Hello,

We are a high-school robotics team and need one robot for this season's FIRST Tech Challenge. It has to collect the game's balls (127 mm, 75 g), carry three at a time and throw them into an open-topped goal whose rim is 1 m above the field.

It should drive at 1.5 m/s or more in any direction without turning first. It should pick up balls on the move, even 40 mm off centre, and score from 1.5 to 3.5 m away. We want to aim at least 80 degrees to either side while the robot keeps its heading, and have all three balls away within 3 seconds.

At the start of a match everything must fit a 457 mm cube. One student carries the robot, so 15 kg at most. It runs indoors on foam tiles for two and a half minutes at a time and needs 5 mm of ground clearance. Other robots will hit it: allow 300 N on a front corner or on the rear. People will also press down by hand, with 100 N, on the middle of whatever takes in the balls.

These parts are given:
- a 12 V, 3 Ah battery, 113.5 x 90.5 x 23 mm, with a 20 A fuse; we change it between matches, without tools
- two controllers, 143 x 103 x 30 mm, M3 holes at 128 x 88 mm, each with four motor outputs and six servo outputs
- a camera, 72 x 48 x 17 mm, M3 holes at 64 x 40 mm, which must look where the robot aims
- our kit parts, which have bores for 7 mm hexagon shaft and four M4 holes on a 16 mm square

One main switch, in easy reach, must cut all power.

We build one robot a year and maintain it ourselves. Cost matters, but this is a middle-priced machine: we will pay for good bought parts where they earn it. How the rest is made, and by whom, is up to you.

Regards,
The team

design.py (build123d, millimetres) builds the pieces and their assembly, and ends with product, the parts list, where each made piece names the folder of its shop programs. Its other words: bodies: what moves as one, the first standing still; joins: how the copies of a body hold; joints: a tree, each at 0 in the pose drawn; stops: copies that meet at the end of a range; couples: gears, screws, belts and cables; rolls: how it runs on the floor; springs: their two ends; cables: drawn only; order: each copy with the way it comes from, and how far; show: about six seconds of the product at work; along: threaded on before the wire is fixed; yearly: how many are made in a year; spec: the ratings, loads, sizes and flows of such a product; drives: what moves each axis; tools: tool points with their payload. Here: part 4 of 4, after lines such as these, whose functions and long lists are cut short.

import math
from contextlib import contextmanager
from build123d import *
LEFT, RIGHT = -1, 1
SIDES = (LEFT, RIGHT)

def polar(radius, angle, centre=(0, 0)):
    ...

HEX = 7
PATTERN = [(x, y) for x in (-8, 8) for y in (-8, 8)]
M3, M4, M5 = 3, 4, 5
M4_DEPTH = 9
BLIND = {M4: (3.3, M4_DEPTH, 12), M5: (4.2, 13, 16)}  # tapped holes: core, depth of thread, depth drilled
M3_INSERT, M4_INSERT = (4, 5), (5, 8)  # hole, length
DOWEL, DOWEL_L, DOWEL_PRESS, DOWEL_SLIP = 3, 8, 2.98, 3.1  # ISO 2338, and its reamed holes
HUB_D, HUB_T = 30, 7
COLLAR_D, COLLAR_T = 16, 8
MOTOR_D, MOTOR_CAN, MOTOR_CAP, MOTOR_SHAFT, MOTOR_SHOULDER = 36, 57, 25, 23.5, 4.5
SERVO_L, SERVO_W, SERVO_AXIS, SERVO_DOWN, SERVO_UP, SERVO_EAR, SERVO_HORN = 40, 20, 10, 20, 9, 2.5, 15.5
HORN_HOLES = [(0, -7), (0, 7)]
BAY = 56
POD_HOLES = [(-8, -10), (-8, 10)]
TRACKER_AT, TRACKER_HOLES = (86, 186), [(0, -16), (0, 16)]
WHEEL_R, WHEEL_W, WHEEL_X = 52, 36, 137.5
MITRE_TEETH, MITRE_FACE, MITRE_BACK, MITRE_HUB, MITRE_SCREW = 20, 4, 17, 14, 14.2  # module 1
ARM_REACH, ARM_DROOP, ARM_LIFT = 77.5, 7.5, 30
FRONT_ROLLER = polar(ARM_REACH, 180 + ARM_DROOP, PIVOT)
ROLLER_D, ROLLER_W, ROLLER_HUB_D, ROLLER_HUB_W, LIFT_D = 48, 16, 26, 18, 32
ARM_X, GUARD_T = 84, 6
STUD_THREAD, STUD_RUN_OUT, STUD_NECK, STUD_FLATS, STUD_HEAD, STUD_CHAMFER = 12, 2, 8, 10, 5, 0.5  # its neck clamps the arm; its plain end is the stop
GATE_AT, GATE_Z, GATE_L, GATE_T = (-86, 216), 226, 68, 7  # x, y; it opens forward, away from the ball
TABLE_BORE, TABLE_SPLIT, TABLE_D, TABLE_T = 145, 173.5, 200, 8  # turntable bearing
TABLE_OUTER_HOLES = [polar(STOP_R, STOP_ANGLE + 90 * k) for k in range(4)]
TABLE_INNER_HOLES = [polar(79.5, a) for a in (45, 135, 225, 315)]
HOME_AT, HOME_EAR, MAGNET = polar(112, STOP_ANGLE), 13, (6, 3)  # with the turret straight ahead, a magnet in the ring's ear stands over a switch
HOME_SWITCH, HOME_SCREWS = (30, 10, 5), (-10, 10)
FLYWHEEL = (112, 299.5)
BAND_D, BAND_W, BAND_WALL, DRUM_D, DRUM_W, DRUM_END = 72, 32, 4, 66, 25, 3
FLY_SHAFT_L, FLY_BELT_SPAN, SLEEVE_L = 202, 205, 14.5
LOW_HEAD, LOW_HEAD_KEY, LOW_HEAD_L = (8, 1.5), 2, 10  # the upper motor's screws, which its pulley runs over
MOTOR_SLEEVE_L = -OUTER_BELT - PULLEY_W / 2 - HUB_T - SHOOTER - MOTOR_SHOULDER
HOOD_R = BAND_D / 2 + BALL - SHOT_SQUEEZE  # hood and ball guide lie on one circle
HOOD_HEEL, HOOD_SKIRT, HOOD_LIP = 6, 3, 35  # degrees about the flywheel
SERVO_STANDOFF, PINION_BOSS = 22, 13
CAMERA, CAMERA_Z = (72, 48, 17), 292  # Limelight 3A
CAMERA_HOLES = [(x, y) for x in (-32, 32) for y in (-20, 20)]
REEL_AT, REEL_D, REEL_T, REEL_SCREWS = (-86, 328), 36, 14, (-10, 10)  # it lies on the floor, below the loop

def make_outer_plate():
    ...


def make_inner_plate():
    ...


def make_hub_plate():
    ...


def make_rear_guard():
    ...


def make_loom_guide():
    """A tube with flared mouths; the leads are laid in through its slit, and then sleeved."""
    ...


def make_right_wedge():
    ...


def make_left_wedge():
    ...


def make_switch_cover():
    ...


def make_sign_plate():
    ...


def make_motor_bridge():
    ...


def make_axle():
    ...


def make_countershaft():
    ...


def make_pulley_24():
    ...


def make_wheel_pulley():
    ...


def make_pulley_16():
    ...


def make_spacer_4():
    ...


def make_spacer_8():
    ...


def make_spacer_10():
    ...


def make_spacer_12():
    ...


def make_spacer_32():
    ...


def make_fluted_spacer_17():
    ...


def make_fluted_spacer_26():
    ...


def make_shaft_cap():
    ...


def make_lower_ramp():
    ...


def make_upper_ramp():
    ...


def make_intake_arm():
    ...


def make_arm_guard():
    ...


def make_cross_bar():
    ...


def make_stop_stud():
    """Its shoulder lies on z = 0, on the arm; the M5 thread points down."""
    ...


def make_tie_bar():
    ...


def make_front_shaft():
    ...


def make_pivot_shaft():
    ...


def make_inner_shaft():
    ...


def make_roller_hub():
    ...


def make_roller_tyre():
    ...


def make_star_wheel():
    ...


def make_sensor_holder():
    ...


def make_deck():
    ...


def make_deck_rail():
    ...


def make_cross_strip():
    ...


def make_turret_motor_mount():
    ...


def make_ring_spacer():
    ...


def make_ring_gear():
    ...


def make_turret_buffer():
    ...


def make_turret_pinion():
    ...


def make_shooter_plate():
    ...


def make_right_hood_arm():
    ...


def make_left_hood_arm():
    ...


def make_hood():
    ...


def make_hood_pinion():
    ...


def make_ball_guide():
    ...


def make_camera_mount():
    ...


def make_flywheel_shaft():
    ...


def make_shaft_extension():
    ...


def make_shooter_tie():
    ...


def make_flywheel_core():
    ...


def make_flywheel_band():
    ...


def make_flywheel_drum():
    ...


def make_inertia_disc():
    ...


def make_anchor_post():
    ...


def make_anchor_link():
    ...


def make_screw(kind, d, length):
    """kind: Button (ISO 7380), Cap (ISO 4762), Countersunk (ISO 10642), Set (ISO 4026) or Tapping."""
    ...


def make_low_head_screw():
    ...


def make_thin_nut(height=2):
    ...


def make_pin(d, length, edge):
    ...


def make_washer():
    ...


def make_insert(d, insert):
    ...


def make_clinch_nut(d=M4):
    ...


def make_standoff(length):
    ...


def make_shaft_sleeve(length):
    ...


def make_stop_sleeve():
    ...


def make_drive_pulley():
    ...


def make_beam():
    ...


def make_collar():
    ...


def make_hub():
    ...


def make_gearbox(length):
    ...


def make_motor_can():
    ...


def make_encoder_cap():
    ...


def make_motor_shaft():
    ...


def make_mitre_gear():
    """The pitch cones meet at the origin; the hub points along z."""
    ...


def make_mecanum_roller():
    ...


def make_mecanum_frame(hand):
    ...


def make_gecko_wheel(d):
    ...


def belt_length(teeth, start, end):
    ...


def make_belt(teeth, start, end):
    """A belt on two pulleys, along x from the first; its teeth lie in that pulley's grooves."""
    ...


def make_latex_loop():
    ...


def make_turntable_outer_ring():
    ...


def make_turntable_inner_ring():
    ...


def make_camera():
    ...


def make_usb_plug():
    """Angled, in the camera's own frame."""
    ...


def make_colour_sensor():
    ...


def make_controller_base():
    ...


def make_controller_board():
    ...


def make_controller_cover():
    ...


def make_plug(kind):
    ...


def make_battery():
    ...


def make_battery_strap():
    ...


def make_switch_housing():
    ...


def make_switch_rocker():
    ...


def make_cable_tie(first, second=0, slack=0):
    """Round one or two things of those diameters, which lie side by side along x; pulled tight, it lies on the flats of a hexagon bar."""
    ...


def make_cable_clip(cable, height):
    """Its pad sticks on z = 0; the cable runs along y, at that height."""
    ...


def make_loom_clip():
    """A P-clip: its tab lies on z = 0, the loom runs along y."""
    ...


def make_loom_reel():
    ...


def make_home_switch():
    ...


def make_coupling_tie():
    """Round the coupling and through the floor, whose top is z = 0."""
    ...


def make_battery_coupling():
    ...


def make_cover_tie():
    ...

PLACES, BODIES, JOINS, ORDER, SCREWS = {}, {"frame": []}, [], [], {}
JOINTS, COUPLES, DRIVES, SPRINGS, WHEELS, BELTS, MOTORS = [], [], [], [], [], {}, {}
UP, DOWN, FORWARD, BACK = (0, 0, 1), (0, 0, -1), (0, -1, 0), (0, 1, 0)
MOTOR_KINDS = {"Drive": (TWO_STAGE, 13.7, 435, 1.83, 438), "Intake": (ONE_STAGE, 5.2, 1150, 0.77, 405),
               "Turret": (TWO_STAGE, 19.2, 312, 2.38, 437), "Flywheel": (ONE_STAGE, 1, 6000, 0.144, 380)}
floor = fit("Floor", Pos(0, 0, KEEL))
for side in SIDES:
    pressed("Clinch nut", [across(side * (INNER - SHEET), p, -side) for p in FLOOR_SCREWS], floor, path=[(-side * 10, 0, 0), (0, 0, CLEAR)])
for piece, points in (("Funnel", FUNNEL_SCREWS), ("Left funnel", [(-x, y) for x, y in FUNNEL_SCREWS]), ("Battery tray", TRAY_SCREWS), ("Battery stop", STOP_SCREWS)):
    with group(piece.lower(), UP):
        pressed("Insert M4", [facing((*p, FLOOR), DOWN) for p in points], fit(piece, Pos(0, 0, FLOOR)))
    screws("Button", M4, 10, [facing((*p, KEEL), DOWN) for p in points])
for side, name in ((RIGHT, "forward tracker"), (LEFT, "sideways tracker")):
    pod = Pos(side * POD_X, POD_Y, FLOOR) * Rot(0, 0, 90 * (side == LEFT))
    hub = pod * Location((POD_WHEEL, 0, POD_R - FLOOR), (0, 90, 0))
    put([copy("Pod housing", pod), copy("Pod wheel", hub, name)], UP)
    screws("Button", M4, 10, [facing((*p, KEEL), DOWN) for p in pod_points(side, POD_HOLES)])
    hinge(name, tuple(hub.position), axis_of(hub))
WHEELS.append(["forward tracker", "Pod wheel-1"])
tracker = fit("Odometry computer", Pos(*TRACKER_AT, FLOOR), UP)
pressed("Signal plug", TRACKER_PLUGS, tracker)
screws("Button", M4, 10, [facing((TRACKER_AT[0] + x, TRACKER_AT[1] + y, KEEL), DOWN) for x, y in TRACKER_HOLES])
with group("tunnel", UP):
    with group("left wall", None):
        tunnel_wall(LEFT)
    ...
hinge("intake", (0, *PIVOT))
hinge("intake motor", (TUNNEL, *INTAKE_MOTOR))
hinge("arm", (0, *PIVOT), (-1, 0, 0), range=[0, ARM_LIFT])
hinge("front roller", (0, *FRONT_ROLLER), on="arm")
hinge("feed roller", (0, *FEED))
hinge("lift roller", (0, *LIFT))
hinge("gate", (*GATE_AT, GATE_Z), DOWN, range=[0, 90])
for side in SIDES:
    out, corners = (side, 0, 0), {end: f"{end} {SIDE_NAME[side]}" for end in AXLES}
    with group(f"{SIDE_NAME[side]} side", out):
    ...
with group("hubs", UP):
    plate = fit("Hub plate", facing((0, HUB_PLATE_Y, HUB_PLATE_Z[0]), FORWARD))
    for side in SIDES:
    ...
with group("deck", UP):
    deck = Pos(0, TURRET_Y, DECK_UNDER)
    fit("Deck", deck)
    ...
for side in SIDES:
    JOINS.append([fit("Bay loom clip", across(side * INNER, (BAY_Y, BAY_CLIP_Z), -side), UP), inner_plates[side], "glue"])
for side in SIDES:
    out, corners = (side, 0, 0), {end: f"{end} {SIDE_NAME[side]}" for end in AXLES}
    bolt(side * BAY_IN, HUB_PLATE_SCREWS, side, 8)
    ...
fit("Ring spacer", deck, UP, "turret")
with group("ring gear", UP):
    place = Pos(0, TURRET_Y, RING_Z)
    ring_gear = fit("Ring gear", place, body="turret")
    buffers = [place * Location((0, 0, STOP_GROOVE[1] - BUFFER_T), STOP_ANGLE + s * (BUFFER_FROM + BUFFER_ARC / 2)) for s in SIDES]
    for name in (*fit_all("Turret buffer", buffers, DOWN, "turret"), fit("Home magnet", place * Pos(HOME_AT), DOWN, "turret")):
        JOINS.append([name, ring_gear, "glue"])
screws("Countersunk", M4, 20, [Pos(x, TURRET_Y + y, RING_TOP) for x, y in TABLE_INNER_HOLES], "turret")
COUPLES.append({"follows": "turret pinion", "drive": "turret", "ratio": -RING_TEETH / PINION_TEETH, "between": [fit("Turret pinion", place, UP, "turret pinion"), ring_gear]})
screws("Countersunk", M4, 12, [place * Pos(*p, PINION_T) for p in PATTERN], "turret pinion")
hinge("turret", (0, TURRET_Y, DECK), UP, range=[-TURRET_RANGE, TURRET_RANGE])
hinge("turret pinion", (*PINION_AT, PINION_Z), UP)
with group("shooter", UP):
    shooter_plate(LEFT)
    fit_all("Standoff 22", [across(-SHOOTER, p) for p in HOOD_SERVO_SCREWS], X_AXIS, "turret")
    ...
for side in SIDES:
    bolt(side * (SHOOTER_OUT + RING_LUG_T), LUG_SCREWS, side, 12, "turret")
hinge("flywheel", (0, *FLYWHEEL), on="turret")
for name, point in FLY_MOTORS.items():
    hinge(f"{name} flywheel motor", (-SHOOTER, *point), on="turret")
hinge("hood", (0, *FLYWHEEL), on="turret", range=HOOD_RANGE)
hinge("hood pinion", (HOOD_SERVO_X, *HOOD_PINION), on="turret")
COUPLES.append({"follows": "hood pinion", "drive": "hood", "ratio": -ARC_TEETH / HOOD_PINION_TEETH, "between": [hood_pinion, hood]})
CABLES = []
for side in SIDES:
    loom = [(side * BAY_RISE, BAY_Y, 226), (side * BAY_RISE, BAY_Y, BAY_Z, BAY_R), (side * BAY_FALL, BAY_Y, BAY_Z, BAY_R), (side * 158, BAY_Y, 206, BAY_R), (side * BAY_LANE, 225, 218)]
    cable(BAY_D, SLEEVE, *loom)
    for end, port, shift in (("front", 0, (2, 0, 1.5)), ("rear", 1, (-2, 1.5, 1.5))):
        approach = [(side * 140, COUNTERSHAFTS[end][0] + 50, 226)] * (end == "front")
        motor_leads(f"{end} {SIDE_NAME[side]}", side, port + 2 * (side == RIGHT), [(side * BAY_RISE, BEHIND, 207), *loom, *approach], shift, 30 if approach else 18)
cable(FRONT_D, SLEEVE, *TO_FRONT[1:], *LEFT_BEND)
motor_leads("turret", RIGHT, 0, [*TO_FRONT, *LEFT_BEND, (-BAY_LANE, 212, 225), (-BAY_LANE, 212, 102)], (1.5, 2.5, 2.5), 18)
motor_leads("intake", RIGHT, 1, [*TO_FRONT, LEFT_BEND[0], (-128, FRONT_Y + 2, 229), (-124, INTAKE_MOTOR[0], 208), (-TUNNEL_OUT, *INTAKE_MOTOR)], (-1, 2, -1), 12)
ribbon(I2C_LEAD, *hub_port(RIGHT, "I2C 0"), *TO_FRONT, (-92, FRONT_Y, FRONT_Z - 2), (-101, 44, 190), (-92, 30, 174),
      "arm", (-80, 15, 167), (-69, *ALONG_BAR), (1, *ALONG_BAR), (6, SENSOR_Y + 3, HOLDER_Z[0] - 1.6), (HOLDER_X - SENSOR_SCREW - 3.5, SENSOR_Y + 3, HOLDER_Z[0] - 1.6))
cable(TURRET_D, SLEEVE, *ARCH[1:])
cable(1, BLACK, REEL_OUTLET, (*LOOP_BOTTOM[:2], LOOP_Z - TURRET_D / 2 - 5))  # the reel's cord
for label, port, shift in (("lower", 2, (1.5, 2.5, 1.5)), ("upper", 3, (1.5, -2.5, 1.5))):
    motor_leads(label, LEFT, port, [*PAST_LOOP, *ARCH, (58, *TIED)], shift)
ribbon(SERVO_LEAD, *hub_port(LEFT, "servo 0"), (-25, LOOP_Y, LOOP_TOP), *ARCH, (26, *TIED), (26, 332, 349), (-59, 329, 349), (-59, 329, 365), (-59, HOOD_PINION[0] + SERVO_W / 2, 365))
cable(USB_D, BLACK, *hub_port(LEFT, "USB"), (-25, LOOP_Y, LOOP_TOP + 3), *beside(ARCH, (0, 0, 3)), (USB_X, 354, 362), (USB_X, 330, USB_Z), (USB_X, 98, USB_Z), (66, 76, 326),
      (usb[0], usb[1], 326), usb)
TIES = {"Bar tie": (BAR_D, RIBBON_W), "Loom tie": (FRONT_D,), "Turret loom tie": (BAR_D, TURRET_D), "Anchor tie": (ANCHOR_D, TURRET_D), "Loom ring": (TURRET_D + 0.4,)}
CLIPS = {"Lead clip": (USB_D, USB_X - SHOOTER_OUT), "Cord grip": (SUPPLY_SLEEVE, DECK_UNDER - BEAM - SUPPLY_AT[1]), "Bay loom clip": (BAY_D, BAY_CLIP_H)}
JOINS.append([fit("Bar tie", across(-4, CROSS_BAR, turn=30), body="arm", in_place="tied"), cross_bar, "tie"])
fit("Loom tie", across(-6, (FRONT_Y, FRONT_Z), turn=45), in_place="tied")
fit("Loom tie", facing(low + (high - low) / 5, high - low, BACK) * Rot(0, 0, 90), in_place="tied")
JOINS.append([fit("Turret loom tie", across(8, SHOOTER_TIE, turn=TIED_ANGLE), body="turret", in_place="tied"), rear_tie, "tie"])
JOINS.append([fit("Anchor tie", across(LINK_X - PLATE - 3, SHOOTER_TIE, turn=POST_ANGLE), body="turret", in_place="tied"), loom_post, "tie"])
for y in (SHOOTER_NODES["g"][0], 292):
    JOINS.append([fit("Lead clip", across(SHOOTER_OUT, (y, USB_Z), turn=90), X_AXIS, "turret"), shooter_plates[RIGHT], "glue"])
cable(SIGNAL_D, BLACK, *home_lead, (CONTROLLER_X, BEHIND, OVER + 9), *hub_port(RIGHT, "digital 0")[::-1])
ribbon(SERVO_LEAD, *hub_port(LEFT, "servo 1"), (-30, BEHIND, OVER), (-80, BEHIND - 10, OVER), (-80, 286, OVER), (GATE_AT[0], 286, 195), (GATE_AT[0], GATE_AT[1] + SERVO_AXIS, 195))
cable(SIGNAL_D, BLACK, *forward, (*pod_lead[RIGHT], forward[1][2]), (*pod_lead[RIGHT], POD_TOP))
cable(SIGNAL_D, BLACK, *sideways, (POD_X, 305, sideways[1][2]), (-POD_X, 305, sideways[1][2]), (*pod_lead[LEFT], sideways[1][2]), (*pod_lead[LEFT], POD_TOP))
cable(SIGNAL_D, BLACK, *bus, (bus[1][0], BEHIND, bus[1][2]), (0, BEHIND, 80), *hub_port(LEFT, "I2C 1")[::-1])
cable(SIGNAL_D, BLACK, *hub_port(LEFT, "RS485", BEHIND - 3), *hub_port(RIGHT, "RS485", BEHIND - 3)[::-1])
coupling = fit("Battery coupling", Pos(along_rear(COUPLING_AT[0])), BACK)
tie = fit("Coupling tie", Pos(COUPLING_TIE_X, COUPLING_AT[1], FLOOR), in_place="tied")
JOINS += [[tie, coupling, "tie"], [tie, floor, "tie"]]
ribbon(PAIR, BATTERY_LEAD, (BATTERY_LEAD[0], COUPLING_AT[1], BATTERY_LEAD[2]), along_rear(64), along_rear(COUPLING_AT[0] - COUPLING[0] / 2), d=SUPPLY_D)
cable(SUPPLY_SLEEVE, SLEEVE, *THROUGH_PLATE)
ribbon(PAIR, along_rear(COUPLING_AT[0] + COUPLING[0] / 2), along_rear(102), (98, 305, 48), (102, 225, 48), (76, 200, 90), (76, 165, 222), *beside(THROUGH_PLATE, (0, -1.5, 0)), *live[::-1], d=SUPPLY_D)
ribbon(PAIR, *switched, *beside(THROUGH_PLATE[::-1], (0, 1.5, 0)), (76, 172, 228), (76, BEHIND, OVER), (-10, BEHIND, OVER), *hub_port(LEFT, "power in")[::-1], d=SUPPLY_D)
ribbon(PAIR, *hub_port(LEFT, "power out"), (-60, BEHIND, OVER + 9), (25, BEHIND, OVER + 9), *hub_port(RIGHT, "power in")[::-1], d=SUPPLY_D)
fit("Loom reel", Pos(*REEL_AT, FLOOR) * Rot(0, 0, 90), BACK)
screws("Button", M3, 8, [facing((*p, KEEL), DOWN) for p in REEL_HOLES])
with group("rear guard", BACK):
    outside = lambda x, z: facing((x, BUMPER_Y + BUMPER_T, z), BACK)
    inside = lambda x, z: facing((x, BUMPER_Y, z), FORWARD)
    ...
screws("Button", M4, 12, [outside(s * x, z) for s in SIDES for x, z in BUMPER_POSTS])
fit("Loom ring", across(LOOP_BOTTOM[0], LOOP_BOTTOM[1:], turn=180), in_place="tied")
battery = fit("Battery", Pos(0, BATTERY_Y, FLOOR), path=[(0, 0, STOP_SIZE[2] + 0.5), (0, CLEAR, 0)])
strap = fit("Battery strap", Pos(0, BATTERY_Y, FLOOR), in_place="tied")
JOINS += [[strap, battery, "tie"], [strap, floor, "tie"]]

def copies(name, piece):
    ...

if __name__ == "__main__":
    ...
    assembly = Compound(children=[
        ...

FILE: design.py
        *copies("Button screw M3x10", make_screw("Button", 3, 10)),  # Button screw M3x10
        *copies("Lower ramp", make_lower_ramp()),  # Lower ramp
        *copies("Upper ramp", make_upper_ramp()),  # Upper ramp
        *copies("Pivot shaft", make_pivot_shaft()),  # Pivot shaft
        *copies("Roller hub", make_roller_hub()),  # Roller hub
        *copies("Roller tyre", make_roller_tyre()),  # Roller tyre
        *copies("Collar", make_collar()),  # Collar
        *copies("Set screw M4x5", make_screw("Set", 4, 5)),  # Set screw M4x5
        *copies("Pulley 16", make_pulley_16()),  # Pulley 16
        *copies("Spacer 4", make_spacer_4()),  # Spacer 4
        *copies("Inner shaft", make_inner_shaft()),  # Inner shaft
        *copies("Gecko wheel 48", make_gecko_wheel(ROLLER_D)),  # Gecko wheel 48
        *copies("Spacer 10", make_spacer_10()),  # Spacer 10
        *copies("Spacer 12", make_spacer_12()),  # Spacer 12
        *copies("Star wheel", make_star_wheel()),  # Star wheel
        *copies("Pulley 24", make_pulley_24()),  # Pulley 24
        *copies("Gecko wheel 32", make_gecko_wheel(LIFT_D)),  # Gecko wheel 32
        *copies("Feed belt", make_belt(*BELTS["Feed belt"])),  # Feed belt
        *copies("Lift belt", make_belt(*BELTS["Lift belt"])),  # Lift belt
        *copies("Intake gearbox", make_gearbox(MOTOR_KINDS["Intake"][0])),  # Intake gearbox
        *copies("Intake motor", make_motor_can()),  # Intake motor
        *copies("Intake encoder", make_encoder_cap()),  # Intake encoder
        *copies("Intake motor shaft", make_motor_shaft()),  # Intake motor shaft
        *copies("Shaft cap", make_shaft_cap()),  # Shaft cap
        *copies("Button screw M4x8", make_screw("Button", 4, 8)),  # Button screw M4x8
        *copies("Motor belt", make_belt(*BELTS["Motor belt"])),  # Motor belt
        *copies("Intake arm", make_intake_arm()),  # Intake arm
        *copies("Arm guard", make_arm_guard()),  # Arm guard
        *copies("Button screw M4x12", make_screw("Button", 4, 12)),  # Button screw M4x12
        *copies("Cross bar", make_cross_bar()),  # Cross bar
        *copies("Tie bar", make_tie_bar()),  # Tie bar
        *copies("Stop stud", make_stop_stud()),  # Stop stud
        *copies("Sensor holder", make_sensor_holder()),  # Sensor holder
        *copies("Insert M3", make_insert(M3, M3_INSERT)),  # Insert M3
        *copies("Colour sensor", make_colour_sensor()),  # Colour sensor
        *copies("Button screw M3x8", make_screw("Button", 3, 8)),  # Button screw M3x8
        *copies("Set screw M3x16", make_screw("Set", 3, 16)),  # Set screw M3x16
        *copies("Front shaft", make_front_shaft()),  # Front shaft
        *copies("Fluted spacer 26", make_fluted_spacer_26()),  # Fluted spacer 26
        *copies("Fluted spacer 17", make_fluted_spacer_17()),  # Fluted spacer 17
        *copies("Roller belt", make_belt(*BELTS["Roller belt"])),  # Roller belt
        *copies("Latex loop", make_latex_loop()),  # Latex loop
        *copies("Washer", make_washer()),  # Washer
        *copies("Inner plate", make_inner_plate()),  # Inner plate
        *copies("Beam", make_beam()),  # Beam
        *copies("Left wedge", make_left_wedge()),  # Left wedge
        *copies("Countersunk screw M4x35", make_screw("Countersunk", 4, 35)),  # Countersunk screw M4x35
        *copies("Countersunk screw M4x30", make_screw("Countersunk", 4, 30)),  # Countersunk screw M4x30
        *copies("Thin nut", make_thin_nut()),  # Thin nut
        *copies("Loom guide", make_loom_guide()),  # Loom guide
        *copies("Dowel", make_pin(DOWEL, DOWEL_L, 0.3)),  # Dowel
        *copies("Spacer 8", make_spacer_8()),  # Spacer 8
        *copies("Axle", make_axle()),  # Axle
        *copies("Motor bridge", make_motor_bridge()),  # Motor bridge
        *copies("Drive gearbox", make_gearbox(MOTOR_KINDS["Drive"][0])),  # Drive gearbox
        *copies("Drive motor", make_motor_can()),  # Drive motor
        *copies("Drive encoder", make_encoder_cap()),  # Drive encoder
        *copies("Drive motor shaft", make_motor_shaft()),  # Drive motor shaft
        *copies("Mitre gear", make_mitre_gear()),  # Mitre gear
        *copies("Set screw M3x4", make_screw("Set", 3, 4)),  # Set screw M3x4
        *copies("Turret motor mount", make_turret_motor_mount()),  # Turret motor mount
        *copies("Turret gearbox", make_gearbox(MOTOR_KINDS["Turret"][0])),  # Turret gearbox
        *copies("Turret motor", make_motor_can()),  # Turret motor
        *copies("Turret encoder", make_encoder_cap()),  # Turret encoder
        *copies("Turret motor shaft", make_motor_shaft()),  # Turret motor shaft
        *copies("Hub", make_hub()),  # Hub
        *copies("Set screw M4x10", make_screw("Set", 4, 10)),  # Set screw M4x10
        *copies("Right wedge", make_right_wedge()),  # Right wedge
        *copies("Switch cover", make_switch_cover()),  # Switch cover
        *copies("Cover tie", make_cover_tie()),  # Cover tie
        *copies("Button screw M4x16", make_screw("Button", 4, 16)),  # Button screw M4x16
        *copies("Hub plate", make_hub_plate()),  # Hub plate
        *copies("Clinch nut M3", make_clinch_nut(M3)),  # Clinch nut M3
        *copies("Control hub base", make_controller_base()),  # Control hub base
        *copies("Control hub board", make_controller_board()),  # Control hub board
        *copies("Control hub cover", make_controller_cover()),  # Control hub cover
        *copies("Expansion hub base", make_controller_base()),  # Expansion hub base
        *copies("Expansion hub board", make_controller_board()),  # Expansion hub board
        *copies("Expansion hub cover", make_controller_cover()),  # Expansion hub cover
        *copies("Deck", make_deck()),  # Deck
        *copies("Deck rail", make_deck_rail()),  # Deck rail
        *copies("Cord grip", make_cable_clip(*CLIPS["Cord grip"])),  # Cord grip
        *copies("Turntable outer ring", make_turntable_outer_ring()),  # Turntable outer ring
        *copies("Turntable inner ring", make_turntable_inner_ring()),  # Turntable inner ring
        *copies("Stop sleeve", make_stop_sleeve()),  # Stop sleeve
        *copies("Cap screw M4x14", make_screw("Cap", 4, 14)),  # Cap screw M4x14
        *copies("Home switch", make_home_switch()),  # Home switch
        *copies("Cross strip", make_cross_strip()),  # Cross strip
        *copies("Bay loom clip", make_cable_clip(*CLIPS["Bay loom clip"])),  # Bay loom clip
        *copies("Left-hand wheel frame", make_mecanum_frame(LEFT)),  # Left-hand wheel frame
        *copies("Wheel roller", make_mecanum_roller()),  # Wheel roller
        *copies("Wheel pulley", make_wheel_pulley()),  # Wheel pulley
        *copies("Countersunk screw M4x20", make_screw("Countersunk", 4, 20)),  # Countersunk screw M4x20
        *copies("Countershaft", make_countershaft()),  # Countershaft
        *copies("Drive pulley", make_drive_pulley()),  # Drive pulley
        *copies("Spacer 32", make_spacer_32()),  # Spacer 32
        *copies("Front drive belt", make_belt(*BELTS["Front drive belt"])),  # Front drive belt
        *copies("Right-hand wheel frame", make_mecanum_frame(RIGHT)),  # Right-hand wheel frame
        *copies("Rear drive belt", make_belt(*BELTS["Rear drive belt"])),  # Rear drive belt
        *copies("Outer plate", make_outer_plate()),  # Outer plate
        *copies("Sign plate", make_sign_plate()),  # Sign plate
        *copies("Countersunk screw M4x16", make_screw("Countersunk", 4, 16)),  # Countersunk screw M4x16
        *copies("Switch housing", make_switch_housing()),  # Switch housing
        *copies("Switch rocker", make_switch_rocker()),  # Switch rocker
        *copies("Button screw M4x25", make_screw("Button", 4, 25)),  # Button screw M4x25
        *copies("Ring spacer", make_ring_spacer()),  # Ring spacer
        *copies("Ring gear", make_ring_gear()),  # Ring gear
        *copies("Turret buffer", make_turret_buffer()),  # Turret buffer
        *copies("Home magnet", make_pin(*MAGNET, 0.2)),  # Home magnet
        *copies("Turret pinion", make_turret_pinion()),  # Turret pinion
        *copies("Countersunk screw M4x12", make_screw("Countersunk", 4, 12)),  # Countersunk screw M4x12
        *copies("Shooter plate", make_shooter_plate()),  # Shooter plate
        *copies("Standoff 22", make_standoff(SERVO_STANDOFF)),  # Standoff 22
        *copies("Shooter tie", make_shooter_tie()),  # Shooter tie
        *copies("Anchor post", make_anchor_post()),  # Anchor post
        *copies("Anchor link", make_anchor_link()),  # Anchor link
        *copies("Button screw M4x35", make_screw("Button", 4, 35)),  # Button screw M4x35
        *copies("Hood pinion", make_hood_pinion()),  # Hood pinion
        *copies("Button screw M3x25", make_screw("Button", 3, 25)),  # Button screw M3x25
        *copies("Flywheel gearbox", make_gearbox(MOTOR_KINDS["Flywheel"][0])),  # Flywheel gearbox
        *copies("Flywheel motor", make_motor_can()),  # Flywheel motor
        *copies("Flywheel encoder", make_encoder_cap()),  # Flywheel encoder
        *copies("Flywheel motor shaft", make_motor_shaft()),  # Flywheel motor shaft
        *copies("Flywheel shaft", make_flywheel_shaft()),  # Flywheel shaft
        *copies("Flywheel core", make_flywheel_core()),  # Flywheel core
        *copies("Flywheel band", make_flywheel_band()),  # Flywheel band
        *copies("Flywheel drum", make_flywheel_drum()),  # Flywheel drum
        *copies("Inertia disc", make_inertia_disc()),  # Inertia disc
        *copies("Shaft sleeve", make_shaft_sleeve(SLEEVE_L)),  # Shaft sleeve
        *copies("Left hood arm", make_left_hood_arm()),  # Left hood arm
        *copies("Hood", make_hood()),  # Hood
        *copies("Countersunk screw M3x8", make_screw("Countersunk", 3, 8)),  # Countersunk screw M3x8
        *copies("Right hood arm", make_right_hood_arm()),  # Right hood arm
        *copies("Ball guide", make_ball_guide()),  # Ball guide
        *copies("Camera mount", make_camera_mount()),  # Camera mount
        *copies("Camera", make_camera()),  # Camera
        *copies("USB plug", make_usb_plug()),  # USB plug
        *copies("Upper flywheel belt", make_belt(*BELTS["Upper flywheel belt"])),  # Upper flywheel belt
        *copies("Lower flywheel belt", make_belt(*BELTS["Lower flywheel belt"])),  # Lower flywheel belt
        *copies("Motor sleeve", make_shaft_sleeve(MOTOR_SLEEVE_L)),  # Motor sleeve
        *copies("Shaft extension", make_shaft_extension()),  # Shaft extension
        *copies("Button screw M4x20", make_screw("Button", 4, 20)),  # Button screw M4x20
        *copies("Low-head screw", make_low_head_screw()),  # Low-head screw
        *copies("Battery", make_battery()),  # Battery
        *copies("Battery strap", make_battery_strap()),  # Battery strap
        *copies("Power plug", make_plug("Power plug")),  # Power plug
        *copies("Bar tie", make_cable_tie(*TIES["Bar tie"])),  # Bar tie
        *copies("Loom tie", make_cable_tie(*TIES["Loom tie"])),  # Loom tie
        *copies("Turret loom tie", make_cable_tie(*TIES["Turret loom tie"])),  # Turret loom tie
        *copies("Anchor tie", make_cable_tie(*TIES["Anchor tie"])),  # Anchor tie
        *copies("Lead clip", make_cable_clip(*CLIPS["Lead clip"])),  # Lead clip
        *copies("Battery coupling", make_battery_coupling()),  # Battery coupling
        *copies("Supply plug", make_plug("Supply plug")),  # Supply plug
        *copies("Coupling tie", make_coupling_tie()),  # Coupling tie
        *copies("Rear guard", make_rear_guard()),  # Rear guard
        *copies("Loom reel", make_loom_reel()),  # Loom reel
        *copies("Loom clip", make_loom_clip()),  # Loom clip
        *copies("Loom ring", make_cable_tie(*TIES["Loom ring"])),  # Loom ring
    ])


# ======== The product
def made(material, finish, *names, **more):
    return {name: {"folder": name.lower().replace(" ", "_"), "material": material, "finish": finish, **more} for name in names}


def m5(male, top, bottom):
    return {"male": male, "d": M5, "pitch": 0.8, "from": (0, 0, top), "to": (0, 0, bottom)}


def bought(name, material, finish, grams, tapped=(), **more):
    """tapped: (thread, from, to) of each threaded hole."""
    threads = [{"male": False, "d": d, "pitch": {M3: 0.5, M4: 0.7}[d], "from": a, "to": b} for d, a, b in tapped]
    return {"bought": name, "material": material, "finish": finish, "grams": grams, **({"threads": threads} if threads else {}), **more}


def upright(d, points, top, bottom):
    return [(d, (*p, top), (*p, bottom)) for p in points]


def radial(d, z, radius):
    return [(d, (0, radius, z), (0, HEX / 2, z))]


def motor_pieces(kind, length, ratio, rpm, stall, grams):
    name = f"planetary gear motor 36 mm, 12 V, {ratio}:1, {rpm} rpm, {stall} N m and 9.2 A at stall, encoder (goBILDA 5203)"
    return {f"{kind} gearbox": bought(name, "steel", "blackened steel", grams - 252, upright(M4, PATTERN, 0, -8)),
            f"{kind} motor": bought(name, "steel", "zinc steel", 225),
            f"{kind} encoder": bought(name, "ABS", "black plastic", 15),
            f"{kind} motor shaft": bought(name, "stainless steel", "stainless steel", 12, upright(M4, [(0, 0)], MOTOR_SHAFT, MOTOR_SHAFT - M4_DEPTH))}


def hub_pieces(name):
    unit = f"REV {name.lower()}, robot controller 12 V 20 A, four motor drivers 10 A with encoder inputs, six servo ports"
    return {f"{name} base": bought(unit, "ABS", "black plastic", 55), f"{name} board": bought(unit, "FR4", "green plastic", 85), f"{name} cover": bought(unit, "ABS", "black plastic", 70)}


BLUE = "#1747d1 plastic"
STANDARDS = {"Button": "ISO7380 M", "Cap": "ISO4762 M", "Countersunk": "ISO10642 M", "Set": "ISO4026 M", "Tapping": "TAPPING "}
BEARING_UNIT = "flanged ball bearing, 7 mm hexagon bore x 14, shielded"
WHEEL_UNIT = "mecanum wheel 104 mm, 11 rollers (goBILDA GripForce)"
SERVO_UNIT = "hobby servo, low profile, metal case, 4.8 to 7.4 V, 1.65 N m at 5 V, 270 deg, with horn"
TABLE_UNIT = "turntable ball bearing 200 x 145 x 8"
POD_UNIT = "odometry pod with 32 mm omni wheel and encoder, 3.3 V"
SWITCH_UNIT = "main rocker switch 12 V 20 A in its housing, XT30 leads"
PIECES = {
    **made("aluminium 6061-T6", "aluminium", "Outer plate", "Inner plate", "Tunnel plate", "Intake arm", "Deck", "Deck rail", "Cross strip", "Shooter plate",
           "Left hood arm", "Right hood arm", "Anchor link", "Anchor post", "Motor bridge", "Turret motor mount", "Rear guard"),
    **made("aluminium 6061-T6", "blue anodised aluminium", "Spring post"),
    **made("aluminium 5052-H32", "aluminium", "Floor", "Hub plate"),
    **made("stainless steel 303", "stainless steel", "Axle", "Countershaft", "Tie bar", "Pivot shaft", "Inner shaft", "Flywheel shaft",
           "Shooter tie", "Shaft extension", "Inertia disc"),
    **made("stainless steel 303", "stainless steel", "Cross bar", threads=[m5(False, 0, BLIND[M5][1]), m5(False, 2 * ARM_X, 2 * ARM_X - BLIND[M5][1])]),
    **made("steel C45", "steel", "Stop stud", threads=[m5(True, -STUD_RUN_OUT, -STUD_THREAD)]),
    **made("steel 42CrMo4+QT", "steel", "Front shaft"),
    **made("PETG", BLUE, "Left wedge", "Right wedge", "Switch cover", "Sign plate", "Funnel", "Left funnel", "Battery tray", "Battery stop", "Pulley 24", "Wheel pulley", "Pulley 16",
           "Spacer 4", "Spacer 8", "Spacer 10", "Spacer 12", "Spacer 32", "Fluted spacer 17", "Fluted spacer 26", "Shaft cap", "Lower ramp", "Upper ramp", "Arm guard", "Roller hub",
           "Sensor holder", "Gate bracket", "Gate", "Ring spacer", "Ring gear", "Turret pinion", "Hood", "Camera mount", "Flywheel core", "Flywheel drum"),
    **made("PETG", "black plastic", "Hood pinion", "Ball guide", "Loom guide"),
    **made("silicone", "#dcdca8 rubber", "Roller tyre", "Star wheel"),
    **made("rubber NR", "black rubber", "Flywheel band"),
    **made("rubber NBR", "black rubber", "Turret buffer"),
    **{name: {"bought": f"{STANDARDS[kind]}{d}x{length}", "finish": "zinc steel"} for name, (kind, d, length) in SCREWS.items()},
    "Low-head screw": bought(f"extra-low-head socket screw M4x{LOW_HEAD_L}, head {LOW_HEAD[0]} x {LOW_HEAD[1]}", "steel", "zinc steel", 1.5,
                             threads=[{"male": True, "d": M4, "pitch": 0.7, "from": (0, 0, 0), "to": (0, 0, -LOW_HEAD_L)}]),
    "Dowel": {"bought": f"ISO2338 {DOWEL}x{DOWEL_L}"}, "Home magnet": {"bought": "MAGNET 6x3"},
    "Lock nut": {"bought": "ISO10511 M4"}, "Thin nut": {"bought": "ISO4035 M4"}, "Washer": {"bought": "ISO7089 M4"},
    "Clinch nut": {"bought": "CLINCH M4"}, "Clinch nut M3": {"bought": "CLINCH M3"},
    "Insert M4": {"bought": "INSERT M4x8"}, "Insert M3": {"bought": "INSERT M3x5"},
    **{f"Standoff {n}": bought(f"round standoff M4 x {n}, outside 6", "aluminium", "aluminium", round(n * 0.043, 1), upright(M4, [(0, 0)], n, 0)) for n in (22, 42)},
    "Beam": bought("square beam 8 x 8 x 56, seven holes, ends tapped M4 (goBILDA 1106)", "aluminium", "aluminium", 6,
                   [(M4, (0, 0, s * BAY / 2), (0, 0, s * (BAY / 2 - M4_DEPTH))) for s in SIDES]),
    "Bearing outer ring": bought(BEARING_UNIT, "bearing steel", "steel", 2), "Bearing inner ring": bought(BEARING_UNIT, "bearing steel", "steel", 1.5),
    "Collar": bought("set-screw collar, 7 mm hexagon bore", "aluminium", "aluminium", 3.3, radial(M4, COLLAR_T / 2, COLLAR_D / 2)),
    "Hub": bought("set-screw hub, 7 mm hexagon bore, four M4 on 16 mm", "aluminium", "aluminium", 10, upright(M4, PATTERN, HUB_T, 0) + radial(M4, HUB_T / 2, HUB_D / 2)),
    "Drive pulley": bought("timing pulley HTD 5M, 24 teeth, 7 mm hexagon bore", "aluminium", "aluminium", 28),
    "Mitre gear": bought("mitre gear, module 1, 20 teeth, 7 mm hexagon bore", "hardened steel", "steel", 10, radial(M3, MITRE_SCREW, MITRE_HUB / 2)),
    **{name: piece for kind, data in MOTOR_KINDS.items() for name, piece in motor_pieces(kind, *data).items()},
    **{f"{hand}-hand wheel frame": bought(WHEEL_UNIT, "aluminium", "#e8b90f paint", 148, upright(M4, PATTERN, WHEEL_W / 2, -WHEEL_W / 2)) for hand in ("Left", "Right")},
    "Wheel roller": bought(WHEEL_UNIT, "silicone", "dark grey rubber", 8),
    "Gecko wheel 48": bought("compliant gecko wheel 48 x 16, hexagon bore", "rubber", "dark grey rubber", 14),
    "Gecko wheel 32": bought("compliant gecko wheel 32 x 16, hexagon bore", "rubber", "dark grey rubber", 8),
    **{name: bought(f"timing belt HTD 5M, 9 wide, endless, {(length := round(belt_length(teeth, a, b)))} long", "rubber", "black rubber",
                    round(0.03 * length, 1), flexible=True) for name, (teeth, a, b) in BELTS.items()},
    "Latex loop": bought("latex tube 5 x 1, tied to a loop 80 long, stretched to 108", "rubber NR", "#e4dfba rubber", 1.6, flexible=True),
    "Servo case": bought(SERVO_UNIT, "aluminium", "black paint", 52),
    "Servo output": bought(SERVO_UNIT, "aluminium", "black paint", 5, upright(M3, HORN_HOLES, SERVO_HORN, SERVO_HORN - 3)),
    "Turntable outer ring": bought(TABLE_UNIT, "aluminium", "aluminium", 175, upright(M4, TABLE_OUTER_HOLES, 0, -TABLE_T)),
    "Turntable inner ring": bought(TABLE_UNIT, "aluminium", "aluminium", 160, upright(M4, TABLE_INNER_HOLES, 0, -TABLE_T)),
    "Camera": bought("Limelight 3A camera, USB 5 V 4 W", "aluminium", "black paint", 90, upright(M3, CAMERA_HOLES, CAMERA[2] - 3, 0)),
    "Colour sensor": bought("colour and distance sensor, I2C 3.3 V", "ABS", "black plastic", 4),
    **hub_pieces("Control hub"), **hub_pieces("Expansion hub"),
    "Battery": bought("NiMH battery pack 12 V 3 Ah with 20 A fuse and XT30 lead", "nickel cells in a PVC sleeve", "black plastic", 567),
    "Battery strap": bought("hook-and-loop strap 20 x 300", "nylon webbing", "black fabric", 6, flexible=True),
    "Switch housing": bought(SWITCH_UNIT, "PA6", "white plastic", 18), "Switch rocker": bought(SWITCH_UNIT, "PA6", "black plastic", 2),
    "Pod housing": bought(POD_UNIT, "aluminium", "black paint", 60, upright(M4, POD_HOLES, 10, 0)), "Pod wheel": bought(POD_UNIT, "acetal", "black plastic", 15),
    "Odometry computer": bought("odometry computer with inertial sensor, I2C 3.3 V", "ABS", "black plastic", 25, upright(M4, TRACKER_HOLES, 10, 0)),
    "Shaft sleeve": bought("spacer 8.2 x 10 x 14, with a shim of 0.5", "aluminium", "aluminium", 1),
    "Motor sleeve": bought("spacer 8.2 x 10 x 13", "aluminium", "aluminium", 1),

    "Stop sleeve": bought("spacer 4.3 x 8 x 4", "steel", "zinc steel", 1.1),
    "Home switch": bought("magnetic limit switch (Hall), 3.3 V, with its lead", "ABS", "black plastic", 4, upright(M3, [(x, 0) for x in HOME_SCREWS], 0, -HOME_SWITCH[2])),
    "Loom reel": bought("cord retractor with spring reel, 6 N, 600 of cord", "ABS", "black plastic", 25, upright(M3, [(x, 0) for x in REEL_SCREWS], 0, 7)),
    "Loom clip": bought("P-clip for 12 mm, M4", "PA6", "black plastic", 1.5),
    "Grommet": bought("grommet for a hole of 14 in sheet of 3, bore 11", "rubber", "black rubber", 0.8),
    "Battery coupling": bought("XT30 plug and socket, mated, 30 A", "PA6", "yellow plastic", 3),
    **{name: bought(f"self-adhesive cable clip for {d} mm", "PA6", "black plastic", round(0.15 * d, 1)) for name, (d, _) in CLIPS.items()},
    "Power plug": bought("plug JST VH, 2 poles, 10 A", "PA6", "white plastic", 1), "Signal plug": bought("keyed signal plug, 3 or 4 poles", "PA6", "white plastic", 0.5),
    "Supply plug": bought("plug XT30, 2 poles, 30 A", "PA6", "yellow plastic", 1.5), "USB plug": bought("USB-C plug, angled", "PVC", "black plastic", 3),
    **{name: bought("cable tie 3.6 x 140, nylon", "PA6", "white plastic", 0.5, flexible=True) for name in (*TIES, "Cover tie", "Coupling tie")},
}

product = {
    "name": "FIRST Tech Challenge ball-shooting robot",
    "yearly": 1,
    "pieces": PIECES,
    "bodies": BODIES,
    "joins": JOINS,
    "joints": JOINTS,
    "stops": [{"joint": "arm", "at": 0, "between": ["Stop stud-1", "Inner plate-1"]}, {"joint": "arm", "at": ARM_LIFT, "between": ["Intake arm-1", "Spring post-1"]}],
    "couples": COUPLES,
    "springs": SPRINGS,
    "drives": DRIVES,
    "rolls": {"along": FORWARD, "wheels": WHEELS},
    "tools": [{"on": "Hood-1", "at": (0, *polar((BAND_D / 2 + HOOD_R) / 2, HOOD_LIP, FLYWHEEL)), "payload_kg": 0.075}],
    # 12 V, 20 A: NiMH pack with its own fuse, main switch (the stop: it cuts every drive), control hub, expansion hub; red and black 16 AWG on XT30.
    # 12 V, 10 A a motor port, red and black 18 AWG; each motor's encoder on the 3.3 V input of the same number, four-core lead. No motor has a brake.
    #   Control hub: 0 and 1 left wheels, by the left loom; 2 and 3 flywheel, by the turret loom.
    #   Expansion hub: 0 turret and 1 intake, by the front loom; 2 and 3 right wheels, by the right loom.
    # 5 V, 2 A, control hub: servo 0 hood, by the turret loom; servo 1 gate. USB 5 V, 1.5 A: camera, by the turret loom.
    # 3.3 V, 0.5 A: control hub I2C 1, odometry computer, which reads both pods; expansion hub I2C 0, colour sensor, by the front loom;
    #   expansion hub digital 0, the turret's home switch.
    # RS485 links the hubs; the driver's gamepad reaches the control hub by radio.
    "cables": CABLES,
    "order": ORDER,
    "show": [
        {"move": {"roll": 300, "intake": 1440, "arm": 20}, "seconds": 1.4},
        {"move": {"arm": 0, "intake": 2160, "turret": 70, "hood": 15, "flywheel": 720}, "seconds": 1.3},
        {"move": {"gate": 90, "intake": 3240, "flywheel": 2520}, "seconds": 1, "steady": True},
        {"move": {"turret": -60, "hood": -5, "flywheel": 4320, "gate": 0}, "seconds": 1.3},
        {"move": {"roll": 0, "turret": 0, "hood": 0}, "seconds": 1.2},
    ],
    "spec": {"grams": 12300, "volts": 12,
             "loads": [{"on": "Front shaft-1", "newtons": 100, "way": DOWN, "at": (0, *FRONT_ROLLER)},  # a hand on the roller
                       {"on": "Left wedge-1", "newtons": 300, "way": BACK},  # a knock from another robot
                       {"on": "Rear guard-1", "newtons": 300, "way": FORWARD},
                       {"on": "Ball guide-1", "newtons": 100, "way": (0, *polar(1, 15)), "at": (0, *polar(HOOD_R, 15, FLYWHEEL))},  # the squeezed ball
                       {"on": "Hood-1", "newtons": 100, "way": (0, *polar(1, 30)), "at": (0, *polar(HOOD_R, 30, FLYWHEEL))},
                       {"on": "Gate-1", "newtons": 20, "way": UP, "at": (GATE_AT[0] + GATE_L - 4, GATE_AT[1], GATE_Z)}]},  # three stored balls, with the rollers running
}
